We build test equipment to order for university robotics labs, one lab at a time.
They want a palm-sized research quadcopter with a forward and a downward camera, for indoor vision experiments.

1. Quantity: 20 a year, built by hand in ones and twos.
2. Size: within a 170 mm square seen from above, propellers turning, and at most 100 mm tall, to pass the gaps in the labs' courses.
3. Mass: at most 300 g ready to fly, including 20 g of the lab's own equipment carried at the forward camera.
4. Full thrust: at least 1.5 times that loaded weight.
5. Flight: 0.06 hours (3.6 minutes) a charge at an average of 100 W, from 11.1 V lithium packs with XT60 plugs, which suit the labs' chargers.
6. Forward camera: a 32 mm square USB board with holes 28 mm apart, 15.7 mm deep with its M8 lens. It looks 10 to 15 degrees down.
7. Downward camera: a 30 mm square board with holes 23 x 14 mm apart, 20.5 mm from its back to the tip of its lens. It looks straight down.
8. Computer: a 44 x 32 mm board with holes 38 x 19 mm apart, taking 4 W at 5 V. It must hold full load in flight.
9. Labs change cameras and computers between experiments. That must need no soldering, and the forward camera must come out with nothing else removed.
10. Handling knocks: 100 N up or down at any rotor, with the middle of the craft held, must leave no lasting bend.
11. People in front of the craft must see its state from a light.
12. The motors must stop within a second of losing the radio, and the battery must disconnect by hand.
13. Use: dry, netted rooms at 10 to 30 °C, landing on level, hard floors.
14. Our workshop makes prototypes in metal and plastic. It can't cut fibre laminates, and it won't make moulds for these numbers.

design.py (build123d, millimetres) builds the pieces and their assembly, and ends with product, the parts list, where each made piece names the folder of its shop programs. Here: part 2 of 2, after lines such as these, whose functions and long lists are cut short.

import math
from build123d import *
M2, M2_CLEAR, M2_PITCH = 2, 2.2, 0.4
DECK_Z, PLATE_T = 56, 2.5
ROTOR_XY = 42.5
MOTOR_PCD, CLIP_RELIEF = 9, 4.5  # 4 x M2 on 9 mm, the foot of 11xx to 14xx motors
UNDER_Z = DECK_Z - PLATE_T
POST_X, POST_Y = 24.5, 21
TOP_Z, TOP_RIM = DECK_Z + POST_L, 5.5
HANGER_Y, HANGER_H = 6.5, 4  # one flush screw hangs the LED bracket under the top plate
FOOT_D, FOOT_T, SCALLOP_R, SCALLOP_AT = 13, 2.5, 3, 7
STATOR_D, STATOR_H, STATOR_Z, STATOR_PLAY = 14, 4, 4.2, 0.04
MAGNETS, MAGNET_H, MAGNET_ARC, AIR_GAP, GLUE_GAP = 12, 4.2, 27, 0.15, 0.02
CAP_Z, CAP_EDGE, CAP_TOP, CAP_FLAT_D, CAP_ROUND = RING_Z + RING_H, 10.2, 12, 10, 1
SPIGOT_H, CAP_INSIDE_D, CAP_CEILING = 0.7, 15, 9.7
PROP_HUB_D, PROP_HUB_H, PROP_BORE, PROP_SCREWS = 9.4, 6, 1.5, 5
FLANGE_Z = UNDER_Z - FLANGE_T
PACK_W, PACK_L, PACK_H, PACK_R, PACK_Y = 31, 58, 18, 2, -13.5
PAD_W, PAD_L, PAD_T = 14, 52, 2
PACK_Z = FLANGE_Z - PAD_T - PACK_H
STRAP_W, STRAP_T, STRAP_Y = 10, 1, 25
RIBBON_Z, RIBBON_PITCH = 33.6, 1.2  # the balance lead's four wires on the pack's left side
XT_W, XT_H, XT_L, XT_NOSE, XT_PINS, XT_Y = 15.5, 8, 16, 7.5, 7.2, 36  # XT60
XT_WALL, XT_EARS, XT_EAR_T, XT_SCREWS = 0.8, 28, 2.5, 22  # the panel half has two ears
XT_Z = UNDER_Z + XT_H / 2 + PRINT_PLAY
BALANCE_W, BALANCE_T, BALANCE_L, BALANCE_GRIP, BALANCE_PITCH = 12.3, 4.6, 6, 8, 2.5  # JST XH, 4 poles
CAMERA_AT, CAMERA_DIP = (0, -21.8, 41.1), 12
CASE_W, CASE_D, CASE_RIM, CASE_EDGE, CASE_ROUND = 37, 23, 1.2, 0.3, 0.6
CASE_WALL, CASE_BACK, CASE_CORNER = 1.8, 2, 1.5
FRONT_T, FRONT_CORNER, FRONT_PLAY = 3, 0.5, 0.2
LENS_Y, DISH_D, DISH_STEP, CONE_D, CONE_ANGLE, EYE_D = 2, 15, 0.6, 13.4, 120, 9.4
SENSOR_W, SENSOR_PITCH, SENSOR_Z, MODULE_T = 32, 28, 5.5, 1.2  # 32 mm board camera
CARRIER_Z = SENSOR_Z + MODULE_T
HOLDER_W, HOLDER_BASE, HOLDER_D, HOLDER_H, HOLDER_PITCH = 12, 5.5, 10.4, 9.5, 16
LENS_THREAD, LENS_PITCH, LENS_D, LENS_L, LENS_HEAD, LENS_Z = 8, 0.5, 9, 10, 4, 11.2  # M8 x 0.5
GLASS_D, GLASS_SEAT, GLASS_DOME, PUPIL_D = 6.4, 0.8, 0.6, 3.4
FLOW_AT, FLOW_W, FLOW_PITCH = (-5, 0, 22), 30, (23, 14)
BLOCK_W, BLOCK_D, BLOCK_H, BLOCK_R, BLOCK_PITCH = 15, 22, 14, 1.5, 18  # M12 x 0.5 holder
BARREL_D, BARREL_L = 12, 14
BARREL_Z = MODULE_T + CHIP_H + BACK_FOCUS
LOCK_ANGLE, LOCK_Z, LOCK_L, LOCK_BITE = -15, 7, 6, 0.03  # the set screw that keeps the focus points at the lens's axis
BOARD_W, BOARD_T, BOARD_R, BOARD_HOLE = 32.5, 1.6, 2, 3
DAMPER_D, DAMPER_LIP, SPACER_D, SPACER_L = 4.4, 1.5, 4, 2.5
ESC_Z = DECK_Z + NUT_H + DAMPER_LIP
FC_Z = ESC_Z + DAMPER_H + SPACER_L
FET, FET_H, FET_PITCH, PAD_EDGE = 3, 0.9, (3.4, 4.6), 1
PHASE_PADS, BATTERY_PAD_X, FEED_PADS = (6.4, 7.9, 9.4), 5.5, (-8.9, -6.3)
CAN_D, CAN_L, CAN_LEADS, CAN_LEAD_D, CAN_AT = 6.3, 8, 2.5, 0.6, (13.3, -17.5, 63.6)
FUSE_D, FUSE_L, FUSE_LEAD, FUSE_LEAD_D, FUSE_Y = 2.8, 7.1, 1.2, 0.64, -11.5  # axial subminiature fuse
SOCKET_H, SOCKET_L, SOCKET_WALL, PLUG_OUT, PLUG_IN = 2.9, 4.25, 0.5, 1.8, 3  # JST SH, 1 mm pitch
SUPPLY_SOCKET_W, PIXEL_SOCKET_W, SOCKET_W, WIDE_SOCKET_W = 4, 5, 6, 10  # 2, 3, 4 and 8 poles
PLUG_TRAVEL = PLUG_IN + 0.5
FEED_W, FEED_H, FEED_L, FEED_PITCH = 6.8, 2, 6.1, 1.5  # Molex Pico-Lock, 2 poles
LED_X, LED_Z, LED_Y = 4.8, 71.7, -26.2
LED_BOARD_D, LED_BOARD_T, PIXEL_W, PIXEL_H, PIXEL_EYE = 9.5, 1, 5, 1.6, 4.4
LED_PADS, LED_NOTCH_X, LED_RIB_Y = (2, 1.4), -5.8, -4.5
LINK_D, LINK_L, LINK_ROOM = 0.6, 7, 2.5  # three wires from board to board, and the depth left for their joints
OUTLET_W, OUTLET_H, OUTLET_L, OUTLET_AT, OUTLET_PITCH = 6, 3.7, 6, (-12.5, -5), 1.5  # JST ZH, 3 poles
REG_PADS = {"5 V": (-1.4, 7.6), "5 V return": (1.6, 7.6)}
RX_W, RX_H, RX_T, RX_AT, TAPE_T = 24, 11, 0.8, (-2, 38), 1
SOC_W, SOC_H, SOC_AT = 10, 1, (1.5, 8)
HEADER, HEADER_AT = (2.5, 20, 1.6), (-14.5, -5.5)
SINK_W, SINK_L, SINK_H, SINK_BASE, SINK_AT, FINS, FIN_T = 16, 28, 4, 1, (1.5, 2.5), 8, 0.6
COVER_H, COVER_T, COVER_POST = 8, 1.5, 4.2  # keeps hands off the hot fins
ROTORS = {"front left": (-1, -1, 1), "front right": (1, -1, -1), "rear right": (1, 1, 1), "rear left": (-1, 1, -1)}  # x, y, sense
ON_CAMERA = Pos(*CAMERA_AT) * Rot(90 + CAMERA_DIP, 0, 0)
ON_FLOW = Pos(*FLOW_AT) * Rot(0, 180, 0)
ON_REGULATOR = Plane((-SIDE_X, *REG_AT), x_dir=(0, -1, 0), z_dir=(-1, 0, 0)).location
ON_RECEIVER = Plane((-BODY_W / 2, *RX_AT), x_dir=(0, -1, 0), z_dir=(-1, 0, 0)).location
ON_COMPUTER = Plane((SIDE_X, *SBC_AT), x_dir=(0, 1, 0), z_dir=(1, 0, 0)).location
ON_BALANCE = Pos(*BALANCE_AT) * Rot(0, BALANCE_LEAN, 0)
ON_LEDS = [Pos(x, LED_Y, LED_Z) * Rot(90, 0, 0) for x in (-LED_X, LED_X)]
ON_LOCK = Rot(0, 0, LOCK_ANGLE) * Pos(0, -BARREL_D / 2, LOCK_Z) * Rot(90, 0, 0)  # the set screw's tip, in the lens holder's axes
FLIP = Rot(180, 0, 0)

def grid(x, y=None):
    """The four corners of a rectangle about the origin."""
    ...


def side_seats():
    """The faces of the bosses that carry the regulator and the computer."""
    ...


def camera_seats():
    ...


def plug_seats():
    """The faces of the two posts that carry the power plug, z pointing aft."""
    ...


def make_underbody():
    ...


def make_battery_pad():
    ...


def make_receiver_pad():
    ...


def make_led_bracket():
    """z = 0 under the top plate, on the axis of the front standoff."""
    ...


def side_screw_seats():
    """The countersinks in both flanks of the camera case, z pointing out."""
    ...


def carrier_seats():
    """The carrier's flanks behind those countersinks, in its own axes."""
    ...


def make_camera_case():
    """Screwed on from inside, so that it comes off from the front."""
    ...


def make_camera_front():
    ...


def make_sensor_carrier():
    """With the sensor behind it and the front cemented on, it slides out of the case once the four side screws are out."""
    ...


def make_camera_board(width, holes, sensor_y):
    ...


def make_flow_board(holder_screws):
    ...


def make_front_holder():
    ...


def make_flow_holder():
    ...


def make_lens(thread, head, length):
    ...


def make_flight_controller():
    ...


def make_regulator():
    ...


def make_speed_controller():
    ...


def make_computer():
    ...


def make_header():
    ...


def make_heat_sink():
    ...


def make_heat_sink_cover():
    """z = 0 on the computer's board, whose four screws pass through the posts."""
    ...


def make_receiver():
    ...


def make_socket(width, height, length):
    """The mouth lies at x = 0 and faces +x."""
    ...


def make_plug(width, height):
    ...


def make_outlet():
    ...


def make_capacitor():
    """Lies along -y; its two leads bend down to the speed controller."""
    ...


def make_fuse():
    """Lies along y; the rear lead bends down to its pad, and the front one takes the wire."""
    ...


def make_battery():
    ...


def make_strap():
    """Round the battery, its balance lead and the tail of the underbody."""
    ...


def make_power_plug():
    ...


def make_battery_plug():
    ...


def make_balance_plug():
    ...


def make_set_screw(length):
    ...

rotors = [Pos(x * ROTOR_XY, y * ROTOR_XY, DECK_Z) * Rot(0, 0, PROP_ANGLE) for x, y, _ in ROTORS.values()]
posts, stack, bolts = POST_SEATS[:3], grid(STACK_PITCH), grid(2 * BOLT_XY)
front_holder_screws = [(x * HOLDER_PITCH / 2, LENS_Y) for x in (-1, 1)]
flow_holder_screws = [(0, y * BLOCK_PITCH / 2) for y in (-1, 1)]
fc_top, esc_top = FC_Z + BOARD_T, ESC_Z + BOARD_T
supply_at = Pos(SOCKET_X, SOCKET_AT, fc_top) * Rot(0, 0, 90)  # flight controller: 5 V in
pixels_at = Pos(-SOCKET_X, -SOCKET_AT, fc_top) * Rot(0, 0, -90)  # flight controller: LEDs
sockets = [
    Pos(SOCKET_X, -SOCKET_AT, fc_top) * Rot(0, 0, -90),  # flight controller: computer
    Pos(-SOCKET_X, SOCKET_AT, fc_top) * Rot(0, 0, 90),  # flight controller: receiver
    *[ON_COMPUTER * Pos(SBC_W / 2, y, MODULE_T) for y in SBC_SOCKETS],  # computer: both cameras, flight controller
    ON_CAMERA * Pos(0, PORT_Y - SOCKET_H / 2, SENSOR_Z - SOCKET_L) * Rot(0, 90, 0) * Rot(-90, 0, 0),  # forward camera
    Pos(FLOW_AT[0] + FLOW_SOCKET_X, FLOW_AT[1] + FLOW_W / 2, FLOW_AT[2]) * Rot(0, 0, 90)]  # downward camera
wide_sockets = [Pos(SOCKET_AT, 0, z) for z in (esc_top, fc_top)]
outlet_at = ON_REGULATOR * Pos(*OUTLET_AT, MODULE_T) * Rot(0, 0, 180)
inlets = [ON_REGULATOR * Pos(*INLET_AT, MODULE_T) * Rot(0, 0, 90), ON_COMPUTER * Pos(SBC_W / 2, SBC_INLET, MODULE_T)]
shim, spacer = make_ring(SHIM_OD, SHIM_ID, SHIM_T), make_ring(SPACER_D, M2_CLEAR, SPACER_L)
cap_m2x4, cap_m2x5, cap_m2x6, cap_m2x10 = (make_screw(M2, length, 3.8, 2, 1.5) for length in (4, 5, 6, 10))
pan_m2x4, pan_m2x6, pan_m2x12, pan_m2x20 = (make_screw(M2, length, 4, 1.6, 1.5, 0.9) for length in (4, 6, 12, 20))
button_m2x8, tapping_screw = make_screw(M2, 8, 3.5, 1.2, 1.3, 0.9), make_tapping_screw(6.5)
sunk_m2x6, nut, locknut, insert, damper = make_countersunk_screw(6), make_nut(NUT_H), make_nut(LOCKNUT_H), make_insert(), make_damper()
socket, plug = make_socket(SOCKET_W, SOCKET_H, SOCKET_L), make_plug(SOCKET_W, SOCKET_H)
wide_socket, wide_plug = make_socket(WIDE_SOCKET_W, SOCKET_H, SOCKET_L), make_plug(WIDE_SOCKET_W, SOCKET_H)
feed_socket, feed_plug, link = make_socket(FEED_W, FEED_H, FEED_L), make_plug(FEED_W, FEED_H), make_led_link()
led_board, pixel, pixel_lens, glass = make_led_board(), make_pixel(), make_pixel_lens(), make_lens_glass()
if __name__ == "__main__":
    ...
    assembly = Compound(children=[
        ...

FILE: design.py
        *[r * Pos(x * PROP_SCREWS / 2, 0, CAP_TOP + PROP_HUB_H) * button_m2x8 for r in rotors for x in (-1, 1)],  # Propeller screw
        *[Pos(x, y, UNDER_Z) * FLIP * pan_m2x20 for x, y in stack],  # Stack screw
        *[Pos(x, y, DECK_Z) * nut for x, y in stack],  # Stack nut
        *[Pos(x, y, z - DAMPER_LIP) * damper for z in (ESC_Z, FC_Z) for x, y in stack],  # Damper
        *[Pos(x, y, esc_top + DAMPER_LIP) * spacer for x, y in stack],  # Stack spacer
        *[Pos(x, y, fc_top + DAMPER_LIP) * locknut for x, y in stack],  # Lock nut
        *[Pos(x, y, DECK_Z) * locknut for x, y in bolts],  # Lock nut
        Pos(0, 0, ESC_Z) * make_speed_controller(),  # Speed controller-1
        Pos(*CAN_AT) * make_capacitor(),  # Capacitor-1
        Pos(FEED_PADS[0], FUSE_Y, esc_top + FUSE_D / 2) * make_fuse(),  # Fuse-1
        Pos(0, 0, FC_Z) * make_flight_controller(),  # Flight controller-1
        *[place * socket for place in sockets],  # Signal socket
        *[place * plug for place in sockets],  # Signal plug
        supply_at * make_socket(SUPPLY_SOCKET_W, SOCKET_H, SOCKET_L),  # Supply socket-1
        supply_at * make_plug(SUPPLY_SOCKET_W, SOCKET_H),  # Supply plug-1
        pixels_at * make_socket(PIXEL_SOCKET_W, SOCKET_H, SOCKET_L),  # Pixel socket-1
        pixels_at * make_plug(PIXEL_SOCKET_W, SOCKET_H),  # Pixel plug-1
        *[place * wide_socket for place in wide_sockets],  # Stack socket
        *[place * wide_plug for place in wide_sockets],  # Stack plug
        Pos(0, -POST_Y, TOP_Z) * make_led_bracket(),  # LED bracket-1
        *[place * led_board for place in ON_LEDS],  # LED board
        *[place * Pos(0, 0, LED_BOARD_T) * pixel for place in ON_LEDS],  # LED package
        *[place * Pos(0, 0, LED_BOARD_T + PIXEL_H / 2) * pixel_lens for place in ON_LEDS],  # LED lens
        *[Pos(0, LED_Y + LINK_D / 2, LED_Z + row * LED_PADS[1]) * link for row in (-1, 0, 1)],  # LED link
        Pos() * make_underbody(),  # Underbody-1
        *[Pos(x, y, FLANGE_Z) * FLIP * cap_m2x10 for x, y in bolts],  # Body bolt
        *[place * insert for place in side_seats()],  # Insert
        *[ON_FLOW * Pos(*p) * insert for p in grid(*FLOW_PITCH)],  # Insert
        *[place * insert for place in camera_seats() + plug_seats()],  # Insert
        *[ON_CAMERA * Pos(0, 0, CARRIER_Z) * place * insert for place in carrier_seats()],  # Insert
        Pos(0, HANGER_Y - POST_Y, TOP_Z) * insert,  # Insert-21
        Pos(0, HANGER_Y - POST_Y, TOP_Z + PLATE_T) * sunk_m2x6,  # Hanger screw-1
        ON_CAMERA * make_camera_case(),  # Camera case-1
        *[place * Pos(0, 0, CASE_BACK) * cap_m2x5 for place in camera_seats()],  # Camera screw
        ON_CAMERA * Pos(0, 0, CASE_D - FRONT_T) * make_camera_front(),  # Camera front-1
        ON_CAMERA * Pos(0, 0, CARRIER_Z) * make_sensor_carrier(),  # Sensor carrier-1
        *[ON_CAMERA * place * sunk_m2x6 for place in side_screw_seats()],  # Case screw
        ON_CAMERA * Pos(0, 0, SENSOR_Z) * make_camera_board(SENSOR_W, grid(SENSOR_PITCH) + front_holder_screws, LENS_Y),  # Forward sensor board-1
        *[ON_CAMERA * Pos(x, y, SENSOR_Z) * FLIP * tapping_screw for x, y in grid(SENSOR_PITCH)],  # Sensor screw
        ON_CAMERA * Pos(0, LENS_Y, CARRIER_Z) * make_front_holder(),  # Forward lens holder-1
        *[ON_CAMERA * Pos(x, y, SENSOR_Z) * FLIP * cap_m2x6 for x, y in front_holder_screws],  # Holder screw
        ON_CAMERA * Pos(0, LENS_Y, LENS_Z) * make_lens(LENS_THREAD, LENS_D, LENS_L),  # Forward lens-1
        ON_CAMERA * Pos(0, LENS_Y, LENS_Z + LENS_L - GLASS_SEAT) * glass,  # Forward lens glass-1
        ON_FLOW * make_flow_board(flow_holder_screws),  # Downward sensor board-1
        *[ON_FLOW * Pos(x, y, MODULE_T) * cap_m2x4 for x, y in grid(*FLOW_PITCH)],  # Flow screw
        ON_FLOW * Pos(0, 0, MODULE_T) * make_flow_holder(),  # Downward lens holder-1
        *[ON_FLOW * Pos(x, y) * FLIP * cap_m2x6 for x, y in flow_holder_screws],  # Holder screw
        ON_FLOW * Pos(0, 0, BARREL_Z) * make_lens(BARREL_D, BARREL_D, BARREL_L),  # Downward lens-1
        ON_FLOW * Pos(0, 0, BARREL_Z + BARREL_L - GLASS_SEAT) * glass,  # Downward lens glass-1
        ON_FLOW * Pos(0, 0, MODULE_T) * ON_LOCK * Pos(0, 0, LOCK_L - LOCK_BITE) * make_set_screw(LOCK_L),  # Focus screw-1
        ON_REGULATOR * make_regulator(),  # Regulator-1
        outlet_at * make_outlet(),  # Outlet socket-1
        outlet_at * make_plug(OUTLET_W, OUTLET_H),  # Outlet plug-1
        *[place * feed_socket for place in inlets],  # Feed socket
        *[place * feed_plug for place in inlets],  # Feed plug
        *[place * Pos(0, 0, MODULE_T) * pan_m2x4 for place in side_seats()[:2]],  # Regulator screw
        ON_RECEIVER * make_receiver_pad(),  # Receiver pad-1
        ON_RECEIVER * Pos(0, 0, TAPE_T) * make_receiver(),  # Receiver-1
        ON_COMPUTER * make_computer(),  # Computer-1
        ON_COMPUTER * Pos(*HEADER_AT, MODULE_T) * make_header(),  # Computer header-1
        ON_COMPUTER * Pos(*SINK_AT, MODULE_T + SOC_H) * make_heat_sink(),  # Heat sink-1
        ON_COMPUTER * Pos(0, 0, MODULE_T) * make_heat_sink_cover(),  # Heat sink cover-1
        *[place * Pos(0, 0, MODULE_T + COVER_H) * pan_m2x12 for place in side_seats()[2:]],  # Computer screw
        Pos(0, PACK_Y + PACK_R + PAD_L / 2, FLANGE_Z - PAD_T) * make_battery_pad(),  # Battery pad-1
        Pos(0, PACK_Y, PACK_Z) * make_battery(),  # Battery-1
        Pos(0, STRAP_Y) * make_strap(),  # Battery strap-1
        Pos(0, XT_Y, XT_Z) * make_power_plug(),  # Power plug-1
        *[place * Pos(0, 0, XT_EAR_T) * pan_m2x6 for place in plug_seats()],  # Plug screw
        Pos(0, XT_Y + XT_L, XT_Z) * make_battery_plug(),  # Battery plug-1
        ON_BALANCE * make_balance_plug(),  # Balance plug-1
    ])

    def copies(name, first, last):
        return [f"{name}-{k}" for k in range(first, last + 1)]

    def share(name, motor, each):
        """The copies of a piece that belong to one motor."""
        return copies(name, motor * each + 1, (motor + 1) * each)

    def way(place, *direction):
        """A direction in a unit's own axes, as the craft sees it."""
        return [round(v, 4) for v in (place * Pos(*direction)).position - place.position]

    def put(names, direction=None, travel=20):
        step = {"put": [names] if isinstance(names, str) else names}
        return step | {"from": list(direction), "travel": travel} if direction else step

    def plug_in(k):
        return put(f"Signal plug-{k}", way(sockets[k - 1], 1, 0, 0), PLUG_TRAVEL)

    ABOVE, BELOW, LEFT, RIGHT, FORE, AFT = (0, 0, 1), (0, 0, -1), (-1, 0, 0), (1, 0, 0), (0, -1, 0), (0, 1, 0)
    AHEAD, BEHIND = way(ON_CAMERA, 0, 0, 1), way(ON_CAMERA, 0, 0, -1)
    props = ["Propeller CCW-1", "Propeller CW-1", "Propeller CCW-2", "Propeller CW-2"]
    fc_sockets = [*copies("Signal socket", 1, 2), "Supply socket-1", "Pixel socket-1", "Stack socket-2"]

    bodies, joints, drives, motor_steps = {"frame": []}, [], [], []
    for k, (name, (x, y, sense)) in enumerate(ROTORS.items()):
        n = k + 1
        fixed = [f"Motor base-{n}", f"Stator stack-{n}", f"Stator winding-{n}", *share("Bearing outer ring", k, 2)]
        bell = [f"Bell cap-{n}", f"Rotor ring-{n}", f"Motor shaft-{n}", f"Shaft clip-{n}", f"Shim washer-{n}",
                *share("Magnet", k, MAGNETS), *share("Bearing inner ring", k, 2)]
        bodies[f"{name} rotor"] = [*bell, props[k], *share("Propeller screw", k, 2)]
        joints.append({"name": name, "type": "hinge", "on": "frame", "moves": f"{name} rotor",
                       "at": [x * ROTOR_XY, y * ROTOR_XY, DECK_Z + STATOR_Z], "axis": [0, 0, sense]})
        # 4500 rpm/V is 2.1 mN m/A, less 0.5 A idle: 5 A rated, 9.5 A peak
        # hover asks 4.7 mN m at 24,000 rpm, and the propeller's wash takes off the 5 W that the motor then loses;
        # 12 mN m at 38,000 rpm lifts 2.5 times the weight
        drives.append({"joint": name, "by": [f"Stator stack-{n}", f"Rotor ring-{n}"], "rated": 0.0095, "peak": 0.019, "speed": 228000, "brake": False})
        motor_steps += [put(fixed + bell, ABOVE), put(share("Motor screw", k, 2), BELOW)]

    # Screws into metal go in with thread locker; those of the propellers have a nylon patch, since thread locker cracks polycarbonate.
    joins = [
        # knurled inserts, melted in with a hot tip
        *[[c, "Underbody-1", "press"] for c in copies("Insert", 1, 16)],
        *[[c, "Sensor carrier-1", "press"] for c in copies("Insert", 17, 20)],
        ["Insert-21", "LED bracket-1", "press"],
        *[[c, "Flight controller-1", "solder"] for c in fc_sockets],
        *[[c, "Computer-1", "solder"] for c in copies("Signal socket", 3, 5)],
        ["Signal socket-6", "Forward sensor board-1", "solder"], ["Signal socket-7", "Downward sensor board-1", "solder"],
        ["Stack socket-1", "Speed controller-1", "solder"], ["Capacitor-1", "Speed controller-1", "solder"],
        ["Fuse-1", "Speed controller-1", "solder"],
        ["Outlet socket-1", "Regulator-1", "solder"], ["Feed socket-1", "Regulator-1", "solder"], ["Feed socket-2", "Computer-1", "solder"],
        # plugs hold by their sprung contacts and ribs, and pull out by hand
        *[[f"{kind} plug-1", f"{kind} socket-1", "press"] for kind in ("Outlet", "Supply", "Pixel")],
        ["Battery plug-1", "Power plug-1", "press"],
        *[[f"Signal plug-{k}", f"Signal socket-{k}", "press"] for k in range(1, len(sockets) + 1)],
        *[[f"{kind} plug-{k}", f"{kind} socket-{k}", "press"] for kind in ("Stack", "Feed") for k in (1, 2)],
        *[[f"LED package-{k}", f"LED board-{k}", "solder"] for k in (1, 2)],
        *[[c, f"LED board-{k}", "solder"] for c in copies("LED link", 1, 3) for k in (1, 2)],
        *[[f"LED board-{k}", "LED bracket-1", "glue"] for k in (1, 2)],
        ["Camera front-1", "Sensor carrier-1", "glue"], ["Forward lens-1", "Forward lens holder-1", "glue"],
        ["Receiver pad-1", "Underbody-1", "glue"], ["Receiver-1", "Receiver pad-1", "glue"], ["Heat sink-1", "Computer-1", "glue"],
        ["Computer header-1", "Computer-1", "solder"],
        ["Forward lens glass-1", "Forward lens-1", "glue"], ["Downward lens glass-1", "Downward lens-1", "glue"],
        ["Battery pad-1", "Underbody-1", "glue"],
        # hook-and-loop band, pulled tight over the foam and closed on itself
        ["Battery strap-1", "Battery-1", "tie"], ["Battery strap-1", "Underbody-1", "tie"]]

    # Every lead is soldered on the bench or before the flight controller covers its pads, and only plugs join the two halves:
    # with the four body bolts and the power plug's two screws out, the underbody comes off.
    order = [
        # the power plug and the regulator's feed hang on the speed controller by their leads
        {"group": "speed controller", "steps": [
            put("Speed controller-1"), put(["Stack socket-1", "Capacitor-1", "Fuse-1"], ABOVE), put("Power plug-1", AFT),
            put(copies("Damper", 1, 4), BELOW)]},
        {"group": "flight controller", "steps": [
            put("Flight controller-1"), put(fc_sockets, ABOVE), put(copies("Damper", 5, 8), BELOW)]},
        *[{"group": f"LED {k}", "steps": [put(f"LED board-{k}"), put([f"LED package-{k}", f"LED lens-{k}"], FORE)]} for k in (1, 2)],
        {"group": "LED pair", "steps": [put("@LED 1"), put(copies("LED link", 1, 3), AFT), put("@LED 2", FORE)]},
        {"group": "lights", "steps": [put("LED bracket-1"), put("Insert-21", ABOVE), put("@LED pair", FORE)]},
        {"group": "top", "steps": [put("Top plate-1"), put("@lights", BELOW), put("Hanger screw-1", ABOVE)]},
        {"group": "carrier", "steps": [put("Sensor carrier-1"), put(copies("Insert", 17, 18), LEFT), put(copies("Insert", 19, 20), RIGHT)]},
        {"group": "forward sensor", "steps": [
            put("Forward sensor board-1"), put("Signal socket-6", BEHIND), put("Forward lens holder-1", AHEAD),
            put(copies("Holder screw", 1, 2), BEHIND), put(["Forward lens-1", "Forward lens glass-1"], AHEAD),
            put("@carrier", AHEAD), put(copies("Sensor screw", 1, 4), BEHIND), put("Camera front-1", AHEAD), plug_in(6)]},
        {"group": "downward camera", "steps": [
            put("Downward sensor board-1"), put("Signal socket-7", ABOVE), put("Downward lens holder-1", BELOW),
            put(copies("Holder screw", 3, 4), ABOVE), put(["Downward lens-1", "Downward lens glass-1"], BELOW),
            put("Focus screw-1", way(ON_FLOW * ON_LOCK, 0, 0, 1))]},
        {"group": "regulator", "steps": [put("Regulator-1"), put(["Outlet socket-1", "Feed socket-1"], LEFT)]},
        {"group": "computer", "steps": [
            put(["Computer-1", "Computer header-1"]), put([*copies("Signal socket", 3, 5), "Feed socket-2"], RIGHT), put("Heat sink-1", RIGHT)]},
        {"group": "underbody", "steps": [
            put("Underbody-1"), put(copies("Insert", 1, 2), LEFT), put(copies("Insert", 3, 6), RIGHT), put(copies("Insert", 7, 10), BELOW),
            put(copies("Insert", 11, 14), AHEAD), put(copies("Insert", 15, 16), AFT),
            put("Battery pad-1", AFT, 70), put("@downward camera", BELOW, 30), put(copies("Flow screw", 1, 4), BELOW),
            put("@regulator", LEFT), put(copies("Regulator screw", 1, 2), LEFT), put("Receiver pad-1", LEFT), put("Receiver-1", LEFT),
            put("@computer", RIGHT), put("Heat sink cover-1", RIGHT), put(copies("Computer screw", 1, 4), RIGHT),
            put("Camera case-1", AHEAD), put(copies("Camera screw", 1, 4), AHEAD, 30), put("@forward sensor", AHEAD, 30),
            put(copies("Case screw", 1, 2), LEFT), put(copies("Case screw", 3, 4), RIGHT),
            put("Feed plug-2", AFT, 10), *[plug_in(k) for k in (3, 4, 7)]]},
        put("Main plate-1"),
        put(copies("Stack screw", 1, 4), BELOW, 25), put(copies("Stack nut", 1, 4), ABOVE),  # a 4 mm deep socket goes over the screw
        *motor_steps,
        put("@speed controller", ABOVE),  # the motors' leads are soldered now, from above
        put(copies("Stack spacer", 1, 4), ABOVE), put("@flight controller", ABOVE),
        put(copies("Lock nut", 1, 4), ABOVE), put(copies("Stack plug", 1, 2), RIGHT, 10), put("Pixel plug-1", FORE, PLUG_TRAVEL), plug_in(1),
        put(copies("Standoff", 1, 3), ABOVE, 25), put(copies("Standoff screw", 1, 3), BELOW),
        put("@underbody", BELOW), put(copies("Body bolt", 1, 4), BELOW), put(copies("Lock nut", 5, 8), ABOVE),
        put(copies("Plug screw", 1, 2), AFT), put("Feed plug-1", ABOVE, 10), put("Outlet plug-1", AFT, 10),
        plug_in(2), put("Supply plug-1", AFT, PLUG_TRAVEL), plug_in(5),
        put("@top", ABOVE), put(["Standoff screw-4", *copies("Top screw", 1, 2)], ABOVE),
        put("Battery-1", AFT, 70), {"put": ["Battery strap-1"], "in_place": "wound"}, put("Balance plug-1", LEFT, 30),
        put(props, ABOVE), put(copies("Propeller screw", 1, 8), ABOVE), put("Battery plug-1", AFT)]

    def made(folder, material, finish):
        return {"folder": folder, "material": material, "finish": finish}

    def bought(name, finish, grams=None, material=None, threads=None):
        facts = {"bought": name, "finish": finish, "grams": grams, "material": material, "threads": threads}
        return {key: value for key, value in facts.items() if value}

    def thread(male, d, pitch, start, end):
        return {"male": male, "d": d, "pitch": pitch, "from": list(start), "to": list(end)}

    BLACK_ALLOY, BLACK_STEEL, BLACK_NYLON = "black anodised", "blackened steel", "#1b1b1d plastic"
    MOTOR = "brushless outrunner motor 1404, 9 slots, 12 poles, 4500 rpm/V, 11.1 V, 9.5 A, balanced, T-mount, with leads"
    PIXEL = "RGB LED WS2812B-V5 5050, 5 V 0.1 W, takes 3.3 V data, lit red"
    COMPUTER = "single-board computer 44 x 32, quad-core ARM, 5 V 4 W"
    FORWARD_LENS, DOWNWARD_LENS = "camera lens M8 x 0.5, 2.1 mm", "camera lens M12 x 0.5, 3.6 mm, back focus 4.5"

    pieces = {
        "Main plate": made("main_plate", "aluminium 7075-T6", BLACK_ALLOY),
        "Top plate": made("top_plate", "aluminium 7075-T6", BLACK_ALLOY),
        "Standoff": made("standoff", "aluminium 6061-T6", BLACK_ALLOY),
        "Underbody": made("underbody", "PA12", BLACK_NYLON),
        "LED bracket": made("led_bracket", "PA12", BLACK_NYLON),
        "Camera case": made("camera_case", "PA12", "black paint"),
        "Camera front": made("camera_front", "acrylic", "#0a0a0c plastic"),
        "Sensor carrier": made("sensor_carrier", "PA12", BLACK_NYLON),
        "Heat sink cover": made("heat_sink_cover", "PA12", BLACK_NYLON),
        "Battery pad": made("battery_pad", "foam", "black rubber"),
        "Receiver pad": made("receiver_pad", "foam", "black rubber"),
        "Flight controller": made("flight_controller", "FR4", "black plastic"),
        "Regulator": made("regulator", "FR4", "black plastic"),
        "LED board": made("led_board", "FR4", "black plastic"),
        "Motor base": bought(MOTOR, BLACK_ALLOY, 0.9, "aluminium 6061-T6", [
            thread(False, M2, M2_PITCH, (x, y, 0), (x, y, FOOT_T)) for r in (-MOTOR_PCD / 2, MOTOR_PCD / 2) for x, y in ((r, 0), (0, r))]),
        "Stator stack": bought(MOTOR, "steel", 2.2, "electrical steel M270-35A"),
        "Stator winding": bought(MOTOR, "copper", 1.5, "copper"),
        "Bearing outer ring": bought(MOTOR, "steel", 0.15, "bearing steel 100Cr6"),
        "Bearing inner ring": bought(MOTOR, "steel", 0.05, "bearing steel 100Cr6"),
        "Motor shaft": bought(MOTOR, "stainless steel", 0.4, "stainless steel 420"),
        "Bell cap": bought(MOTOR, BLACK_ALLOY, 1.1, "aluminium 6061-T6", [
            thread(False, M2, M2_PITCH, (x, 0, CAP_TOP), (x, 0, CAP_CEILING)) for x in (-PROP_SCREWS / 2, PROP_SCREWS / 2)]),
        "Rotor ring": bought(MOTOR, BLACK_STEEL, 1.5, "mild steel S235"),
        "Magnet": bought(MOTOR, "nickel", 0.13, "neodymium"),
        "Shim washer": bought(MOTOR, "brass", 0.01, "brass C260"),
        "Shaft clip": bought(MOTOR, BLACK_STEEL, 0.03, "spring steel"),
        "Propeller CCW": bought("propeller 2.5 x 2.5 inch, two blades, T-mount, 6 mm hub, anticlockwise", "#e6e47a plastic", 1.1, "PC"),
        "Propeller CW": bought("propeller 2.5 x 2.5 inch, two blades, T-mount, 6 mm hub, clockwise", "#e6e47a plastic", 1.1, "PC"),
        "Speed controller": bought("four-in-one brushless speed controller board, 4 x 20 A, 7 to 17 V, with current sensor", "#15181a plastic", 7, "FR4"),
        "Capacitor": bought("low-ESR capacitor 220 uF 25 V, 6.3 x 8", "#c89a50 plastic", 0.6, "aluminium"),
        "Fuse": bought("axial fuse 2 A fast, 125 V, 2.8 x 7.1, in a heat-shrink sleeve", "black plastic", 0.2, "ceramic"),
        "Damper": bought("board damper grommet M2", "#38363a rubber", 0.05, "silicone"),
        "Stack spacer": bought("nylon spacer 4 x 2.2 x 2.5", "black plastic", 0.03, "PA6"),
        "Signal socket": bought("JST SH socket, 4 poles", "#d9d2bd plastic", 0.1, "PA6"),
        "Signal plug": bought("JST SH plug, 4 poles", "white plastic", 0.04, "PA6"),
        "Supply socket": bought("JST SH socket, 2 poles", "#d9d2bd plastic", 0.07, "PA6"),
        "Supply plug": bought("JST SH plug, 2 poles", "white plastic", 0.025, "PA6"),
        "Pixel socket": bought("JST SH socket, 3 poles", "#d9d2bd plastic", 0.085, "PA6"),
        "Pixel plug": bought("JST SH plug, 3 poles", "white plastic", 0.03, "PA6"),
        "Stack socket": bought("JST SH socket, 8 poles", "#d9d2bd plastic", 0.16, "PA6"),
        "Stack plug": bought("JST SH plug, 8 poles", "white plastic", 0.07, "PA6"),
        "Outlet socket": bought("JST ZH socket, 3 poles", "#d9c8b0 plastic", 0.2, "PA6"),
        "Outlet plug": bought("JST ZH plug, 3 poles", "#e4dccb plastic", 0.08, "PA6"),
        "Feed socket": bought("Molex Pico-Lock socket, 2 poles, 3.5 A", "black plastic", 0.15, "PA6"),
        "Feed plug": bought("Molex Pico-Lock plug, 2 poles, 3.5 A", "black plastic", 0.05, "PA6"),
        "LED link": bought("tinned copper wire 0.6 x 7", "tin", 0.02, "copper"),
        "LED package": bought(PIXEL, "#f4c4c0 plastic", 0.1, "PA6"),
        "LED lens": bought(PIXEL, "#ff2814 plastic", 0.02, "silicone"),
        "Forward sensor board": bought("USB board camera 32 x 32, global shutter, 5 V 1 W", "#14602e plastic", 4, "FR4"),
        "Forward lens holder": bought("lens holder M8 x 0.5", "black plastic", 0.9, "PC", [
            thread(False, LENS_THREAD, LENS_PITCH, (0, 0, HOLDER_H), (0, 0, HOLDER_BASE - 1)),
            *[thread(False, M2, M2_PITCH, (x, 0, 0), (x, 0, HOLDER_BASE)) for x, _ in front_holder_screws]]),
        "Forward lens": bought(FORWARD_LENS, "#55565a plastic", 1.2, "aluminium", [
            thread(True, LENS_THREAD, LENS_PITCH, (0, 0, LENS_L - LENS_HEAD), (0, 0, 0))]),
        "Forward lens glass": bought(FORWARD_LENS, "clear", 0.1, "glass"),
        "Downward sensor board": bought("USB optical-flow board camera 30 x 30 with infrared range sensor, 5 V 0.6 W", "#15181a plastic", 3.5, "FR4"),
        "Downward lens holder": bought("lens holder M12 x 0.5, 14 high", "black plastic", 3.4, "PC", [
            thread(False, BARREL_D, LENS_PITCH, (0, 0, BLOCK_H), (0, 0, 0)),
            thread(False, M2, M2_PITCH, (ON_LOCK * Pos(0, 0, (BLOCK_D - BARREL_D) / 2)).position, ON_LOCK.position),
            *[thread(False, M2, M2_PITCH, (0, y, 0), (0, y, HOLDER_BASE)) for _, y in flow_holder_screws]]),
        "Downward lens": bought(DOWNWARD_LENS, "#0c0c0e plastic", 3.5, "aluminium", [
            thread(True, BARREL_D, LENS_PITCH, (0, 0, BARREL_L - LENS_HEAD), (0, 0, 0))]),
        "Downward lens glass": bought(DOWNWARD_LENS, "clear", 0.1, "glass"),
        "Receiver": bought("2.4 GHz radio receiver board 24 x 11, 5 V 0.3 W, failsafe", "#34383a plastic", 1.5, "FR4"),
        "Computer": bought(COMPUTER, "#24282a plastic", 8.5, "FR4"),
        "Computer header": bought(COMPUTER, "#dedbd0 plastic", 0.2, "PA6"),
        "Heat sink": bought("self-adhesive heat sink 28 x 16 x 4", BLACK_ALLOY, 2.3, "aluminium"),
        "Battery": bought("lithium polymer pack 3S 11.1 V 650 mAh 75C, with 14 AWG leads and balance lead", "#8e8f8c plastic", 59, "lithium polymer"),
        "Battery strap": bought("hook-and-loop strap 10 mm", "black fabric", 1, "fabric"),
        "Power plug": bought("XT60 panel plug, male, 60 A peak, 30 A lasting", "#e0b020 plastic", 4, "PA6"),
        "Battery plug": bought("XT60 plug, female, 60 A peak, 30 A lasting", "#e0b020 plastic", 3.3, "PA6"),
        "Balance plug": bought("JST XH balance plug with grip, 4 poles", "white plastic", 0.6, "PA6"),
        "Standoff screw": bought("ISO7380 M3x8", BLACK_STEEL),
        "Top screw": bought("ISO4762 M3x8", BLACK_STEEL),
        "Motor screw": bought("ISO4762 M2x5", BLACK_STEEL),
        "Propeller screw": bought("button head socket screw M2x8 with nylon patch", "steel", 0.22, "bolt steel 23MnB4", [
            thread(True, M2, M2_PITCH, (0, 0, 0), (0, 0, -8))]),
        "Stack screw": bought("ISO7045 M2x20", BLACK_STEEL),
        "Stack nut": bought("ISO4032 M2", "steel"),
        "Lock nut": bought("ISO10511 M2", "steel"),
        "Body bolt": bought("ISO4762 M2x10", "stainless steel"),
        "Insert": bought("INSERT M2x3", "brass"),
        "Plug screw": bought("ISO7045 M2x6", BLACK_STEEL),
        "Camera screw": bought("ISO4762 M2x5", BLACK_STEEL),
        "Case screw": bought("ISO10642 M2x6", "stainless steel"),
        "Hanger screw": bought("ISO10642 M2x6", BLACK_STEEL),
        "Sensor screw": bought("TAPPING 2.2x6.5", BLACK_STEEL),
        "Holder screw": bought("ISO4762 M2x6", BLACK_STEEL),
        "Flow screw": bought("ISO4762 M2x4", BLACK_STEEL),
        "Focus screw": bought("ISO4026 M2x6", "stainless steel"),
        "Regulator screw": bought("ISO7045 M2x4", "brass"),
        "Computer screw": bought("ISO7045 M2x12", BLACK_STEEL),
    }

    def wire(d, finish, *points, start=None, end=None):
        """A lead through points of the craft; start and end are the ways in which it leaves and arrives."""
        spots = [p.position if isinstance(p, Location) else Vector(p) for p in points]
        steps = [(b - a) / (b - a).length ** 1.5 for a, b in zip(spots, spots[1:])]
        ways = [Vector(start) if start else steps[0], *(a + b for a, b in zip(steps, steps[1:])), Vector(end) if end else steps[-1]]
        return {"d": d, "finish": f"{finish} rubber",
                "through": [["frame", [round(v, 2) for v in p], [round(v, 3) for v in w.normalized()]] for p, w in zip(spots, ways)]}

    def pole_of(place, pole):
        """Where a wire leaves the JST SH plug at that place."""
        return place * Pos(PLUG_OUT, pole, SOCKET_H / 2)

    def lead_of(k, pole=0.0):
        """Where a wire leaves signal plug k."""
        return pole_of(sockets[k - 1], pole)

    def feed_of(k, pole):
        """Where a wire leaves feed plug k; pole -1 is plus."""
        return inlets[k - 1] * Pos(PLUG_OUT, pole * FEED_PITCH / 2, FEED_H / 2)

    def regulator_pad(name):
        return ON_REGULATOR * Pos(*REG_PADS[name], MODULE_T)

    def led_pad(row):
        return ON_LEDS[0] * Pos(-LED_PADS[0], row * LED_PADS[1], -0.35)

    def phase_leads(x, y):
        """Three wires from the coils along the top of the arm, passing the body bolt's nut; they leave the motor in a shrunk sleeve."""
        def lead(k):
            apart, lift = 0.4 * k, 0.6 - 0.95 * abs(k)
            run = [(39.2 + apart, 39.2 - apart, 58.3 + lift), (35.6 + apart, 35.6 - apart, 58.1 + lift), (32 + apart, 31.6 - apart, 57.5 + lift),
                   (25.4 + 1.1 * k, 20 - 0.7 * k, 59.4), (21 + k, 11.5 - k, 61), (BOARD_W / 2 - PAD_EDGE, PHASE_PADS[1 - k], esc_top + 0.6)]
            return wire(1.1, "#19191b", *[(x * u, y * v, z) for u, v, z in run], end=(-x, 0, 0))
        sleeve = wire(2.8, "#19191b", *[(x * u, y * v, z) for u, v, z in ((38, 38, 58.2), (35.6, 35.6, 58.1), (32, 31.6, 57.5))])
        return [*(lead(k) for k in (-1, 0, 1)), sleeve]

    RED, DARK, GREY, WHITE = "#b5302a", "#19191b", "#8b8a90", "#e6e2e0"
    edge = BOARD_W / 2 - PAD_EDGE
    pack_end, xt_end = PACK_Y + PACK_L, XT_Y + 2 * XT_L - XT_NOSE
    flank = -(PACK_W + RIBBON_PITCH) / 2
    ribbon = [(flank + 9, pack_end), (flank + 4.4, pack_end + 4.6), (flank - 0.3, pack_end), (flank - 0.3, pack_end - 6),
              *[(flank, STRAP_Y + y) for y in (STRAP_W + 1, STRAP_W / 2, 1, -1)]]
    wrap = [(-25.1, 18.4, 32.4), (-25.7, 17.6, 37.8), (-25, 18.6, 41.6), (-23, 21, 45.2)]

    # Rails
    #   11.1 V: battery (650 mAh, 48 A) > XT60 (60 A peak) > 14 AWG pair > speed controller (4 x 20 A);
    #     7 A in hover, 26 A at full throttle, 39 A with all four motors at their peak
    #   11.1 V: speed controller's front pads > 2 A fuse > 24 AWG pair > feed plug > regulator, 0.8 A
    #   5 V, 3 A: regulator > 24 AWG pair > feed plug > computer (0.8 A, and 0.3 A on to both cameras); outlet plug > supply plug > flight controller (0.4 A)
    #   4.7 V: on the flight controller, through a diode each from the regulator and from USB, for the receiver and the 3.3 V rail;
    #     USB alone runs it on the bench, with the drives dead; a TVS array at the socket guards its data pair
    #   3.3 V, 0.6 A: on the flight controller, for processor and inertial sensor
    # Loads and sensors
    #   each motor: one channel of the speed controller, three 24 AWG leads, 9.5 A peak; sensorless, braked electrically
    #   speed controller: four throttle signals, current and battery voltage by the stack harness, to the flight controller
    #   receiver, LEDs: supply and data from the flight controller; computer: serial line to it; both cameras: USB to the computer
    #   on the flight controller the pole count keys the plugs: 2 for 5 V in, 3 for the LEDs, 8 for the stack harness, and 4 for the
    #   two serial lines, which share one pin-out; the computer's line leaves the supply pole empty
    #   the flight pack has no fuse or protection board, and nothing cuts the 5 V rail in the air: it holds down to 5.5 V at the pack,
    #   which a tired one (0.1 ohm) stays well above at 39 A; the flight controller warns at 10.5 V and lands at 9.9 V;
    #   the pack is charged off the craft through its balance lead
    #   stop: the transmitter's arming switch and the receiver's failsafe cut all four drives; the XT60 isolates the battery
    #   start: the flight controller keeps the drives off if the arming switch is already on when the battery is plugged in
    cables = [
        *[lead for x, y, _ in ROTORS.values() for lead in phase_leads(x, y)],
        # battery to its plug, and on to the speed controller
        *[wire(3.2, colour, (x * XT_PINS / 2, pack_end, XT_Z - 22), (x * XT_PINS / 2, xt_end, XT_Z - 22), (x * XT_PINS / 2, xt_end + 11, XT_Z - 11),
               (x * XT_PINS / 2, xt_end, XT_Z), start=AFT, end=FORE) for x, colour in ((1, RED), (-1, DARK))],
        *[wire(3.2, colour, (x * XT_PINS / 2, XT_Y, XT_Z), (x * 4.6, 28, 59), (x * BATTERY_PAD_X, 21, 61.7), (x * BATTERY_PAD_X, edge, esc_top + 1.6),
               start=FORE, end=FORE) for x, colour in ((1, RED), (-1, DARK))],
        # balance lead, under the strap so that it can't reach a propeller
        *[wire(1.1, colour, *[(x, y, RIBBON_Z + k * RIBBON_PITCH) for x, y in ribbon], (-21, 21.1 - 0.5 * k, 34.3 + k),
               (-28.8, 26.3 - 1.8 * k, 37.7 + 0.8 * k), ON_BALANCE * Pos(0, (1.4 - k) * BALANCE_PITCH, -4), ON_BALANCE * Pos(0, (1.5 - k) * BALANCE_PITCH, 0),
               start=AFT, end=way(ON_BALANCE, 0, 0, 1)) for k, colour in enumerate((GREY, RED, DARK, DARK))],
        # stack harness
        *[wire(0.6, colour, wide_sockets[0] * Pos(PLUG_OUT, k - 3.5, SOCKET_H / 2), (20.6, k - 3.5, (esc_top + fc_top + SOCKET_H) / 2),
               wide_sockets[1] * Pos(PLUG_OUT, k - 3.5, SOCKET_H / 2), start=RIGHT, end=LEFT)
          for k, colour in enumerate((RED, DARK, WHITE, WHITE, WHITE, WHITE, GREY))],
        # battery voltage to the regulator, down behind the camera and round the left leg
        wire(1.3, RED, (FEED_PADS[0], FUSE_Y - FUSE_L / 2 - FUSE_LEAD, esc_top + FUSE_D / 2), (-10.9, -20.6, 58.4), (-14.4, -20.2, 51.4),
             (-18.4, -18.6, 47.3), (-23.8, -17.4, 45.3), (-27.3, -12.6, 41.5), (-27.9, -5.5, 37.4), (-27.8, 1.8, 34),
             feed_of(1, -1), start=FORE, end=BELOW),
        wire(1.3, DARK, (FEED_PADS[1], -edge, esc_top + 0.7), (-9.7, -21.1, 58.2), (-13.2, -21.2, 51), (-17.4, -18.8, 45.7), (-23, -17.3, 43.8),
             (-26.3, -12.4, 40), (-26.6, -6, 36.4), (-26.3, 3.2, 34.6), feed_of(1, 1), start=FORE, end=BELOW),
        # 5 V to the computer, under the battery
        *[wire(1.1, colour, regulator_pad(pad), (-29.6, 2.2, 26.6 + 1.4 * k), (-29, 9, 27 + 1.4 * k), (-25.4, 17.6, 25.6 + 1.3 * k), (-14, 21, 24.4 + 1.2 * k),
               (12, 28 + k, 23 + k), (23, 30.6, 17.4 + 1.4 * k), feed_of(2, 2 * k - 1), end=FORE)
          for k, (pad, colour) in enumerate((("5 V", RED), ("5 V return", DARK)))],
        # 5 V to the flight controller, in a pale spiral wrap that the receiver's leads join
        *[wire(0.8, colour, outlet_at * Pos(PLUG_OUT, k * OUTLET_PITCH, OUTLET_H / 2), (-27.4, 18 + k, 17), (-27.2, 20.4 + k, 26),
               *[(x, y + k + 0.5, z) for x, y, z in wrap], (-19.6, 25.6 + k, 49), (-13.5, 24.8 + k, 57.4), (-3, 25.2, 65 - k),
               (4.6 - k, 22.4 - 0.6 * k, 69), pole_of(supply_at, k + 0.5), start=AFT, end=FORE) for k, colour in ((-1, RED), (0, DARK))],
        wire(3.2, "#bdb6b0", *wrap),
        # receiver to the flight controller, and the aerial with its bare tip
        *[wire(0.8, colour, ON_RECEIVER * Pos(1 - RX_W / 2, -2.5 * k, TAPE_T + RX_T + 0.45), (-25.8 - 0.7 * k, 15, 39.5 - k), (-23.2 - 0.5 * k, 21 + k, 44.5),
               (-15, 27 + k, 52), (-10 - k, 27.5 + k, 62), (-6.5 - k, 23.5 + k, 68.4), lead_of(2, k), start=AFT, end=FORE)
          for k, colour in ((-1.5, RED), (-0.5, DARK), (0.5, WHITE), (1.5, WHITE))],
        wire(0.9, "#4b4a48", ON_RECEIVER * Pos(RX_W / 2 - 2, 1 - RX_H / 2, TAPE_T + RX_T + 0.45), (-27.5, -10, 28), (-29.3, -8, 21), (-29, -7, 12),
             (-31.5, -6, 6.4), (-36.3, -6, 3.4), (-41, -6, 3.5), (-44.5, -6, 7), (-46, -6, 11.7), start=(-0.3, 0.2, -1)),
        wire(0.5, WHITE, (-46, -6, 11.7), (-44, -6, 16.5), (-39.5, -6, 22), (-35.6, -6, 27), start=ABOVE),
        # LEDs: three loops from the flight controller
        *[wire(0.8, colour, pole_of(pixels_at, k), (-9.5 + k, -21.3 - 0.4 * k, 69.5 - 0.4 * k), (-16.1 + 0.9 * k, -19.3, 63), (-11.9 + 0.3 * k, -22.8, 58.9 + 0.8 * k),
               (-8.4 - 0.85 * k, -24.8, 62.4), (-9.1 - k, -25, 67.4 + k), led_pad(k), start=FORE) for k, colour in ((-1, RED), (0, GREY), (1, WHITE))],
        wire(1.2, GREY, lead_of(1), (7.4, -22.1, 66), (10.4, -21.9, 59), (13.2, -21.1, 52), (18.4, -17.6, 46), (19.2, -12, 43.4), (19.2, 0, 41.4),
             (19.2, 14, 39.4), (19.4, 25, 38.3), (24.6, 28.7, 37), lead_of(5), start=FORE, end=FORE),
        wire(1.3, DARK, lead_of(6), (4, -16.9, 38), (11, -17.4, 37.8), (17.2, -17.2, 37.2), (19.4, -13.8, 36.6), (19.2, -6, 36), (19.2, 14, 34.6),
             (19.4, 25, 33.4), (24.2, 29, 31), lead_of(4), start=BEHIND, end=FORE),
        wire(1.3, DARK, lead_of(7), (4, 21, 22), (14, 23.4, 20.4), (23.4, 28.6, 22), lead_of(3), start=AFT, end=FORE),
    ]

    product = {
        "name": "Small research quadcopter with camera",
        "yearly": 20,
        "pieces": pieces,
        "bodies": bodies,
        "joins": joins,
        "joints": joints,
        "drives": drives,
        "tools": [{"on": "Camera case-1", "at": list(CAMERA_AT), "payload_kg": 0.02}],
        "balances": True,
        "cables": cables,
        "order": order,
        "show": [{"light": True, "seconds": 1},
                 *[{"move": {name: 360}, "seconds": 0.5} for name in ROTORS],
                 {"move": {name: 3600 for name in ROTORS}, "seconds": 3, "steady": True}],
        "spec": {"grams": 230, "volts": 11.1, "watts": 100, "run_hours": 0.06},
    }
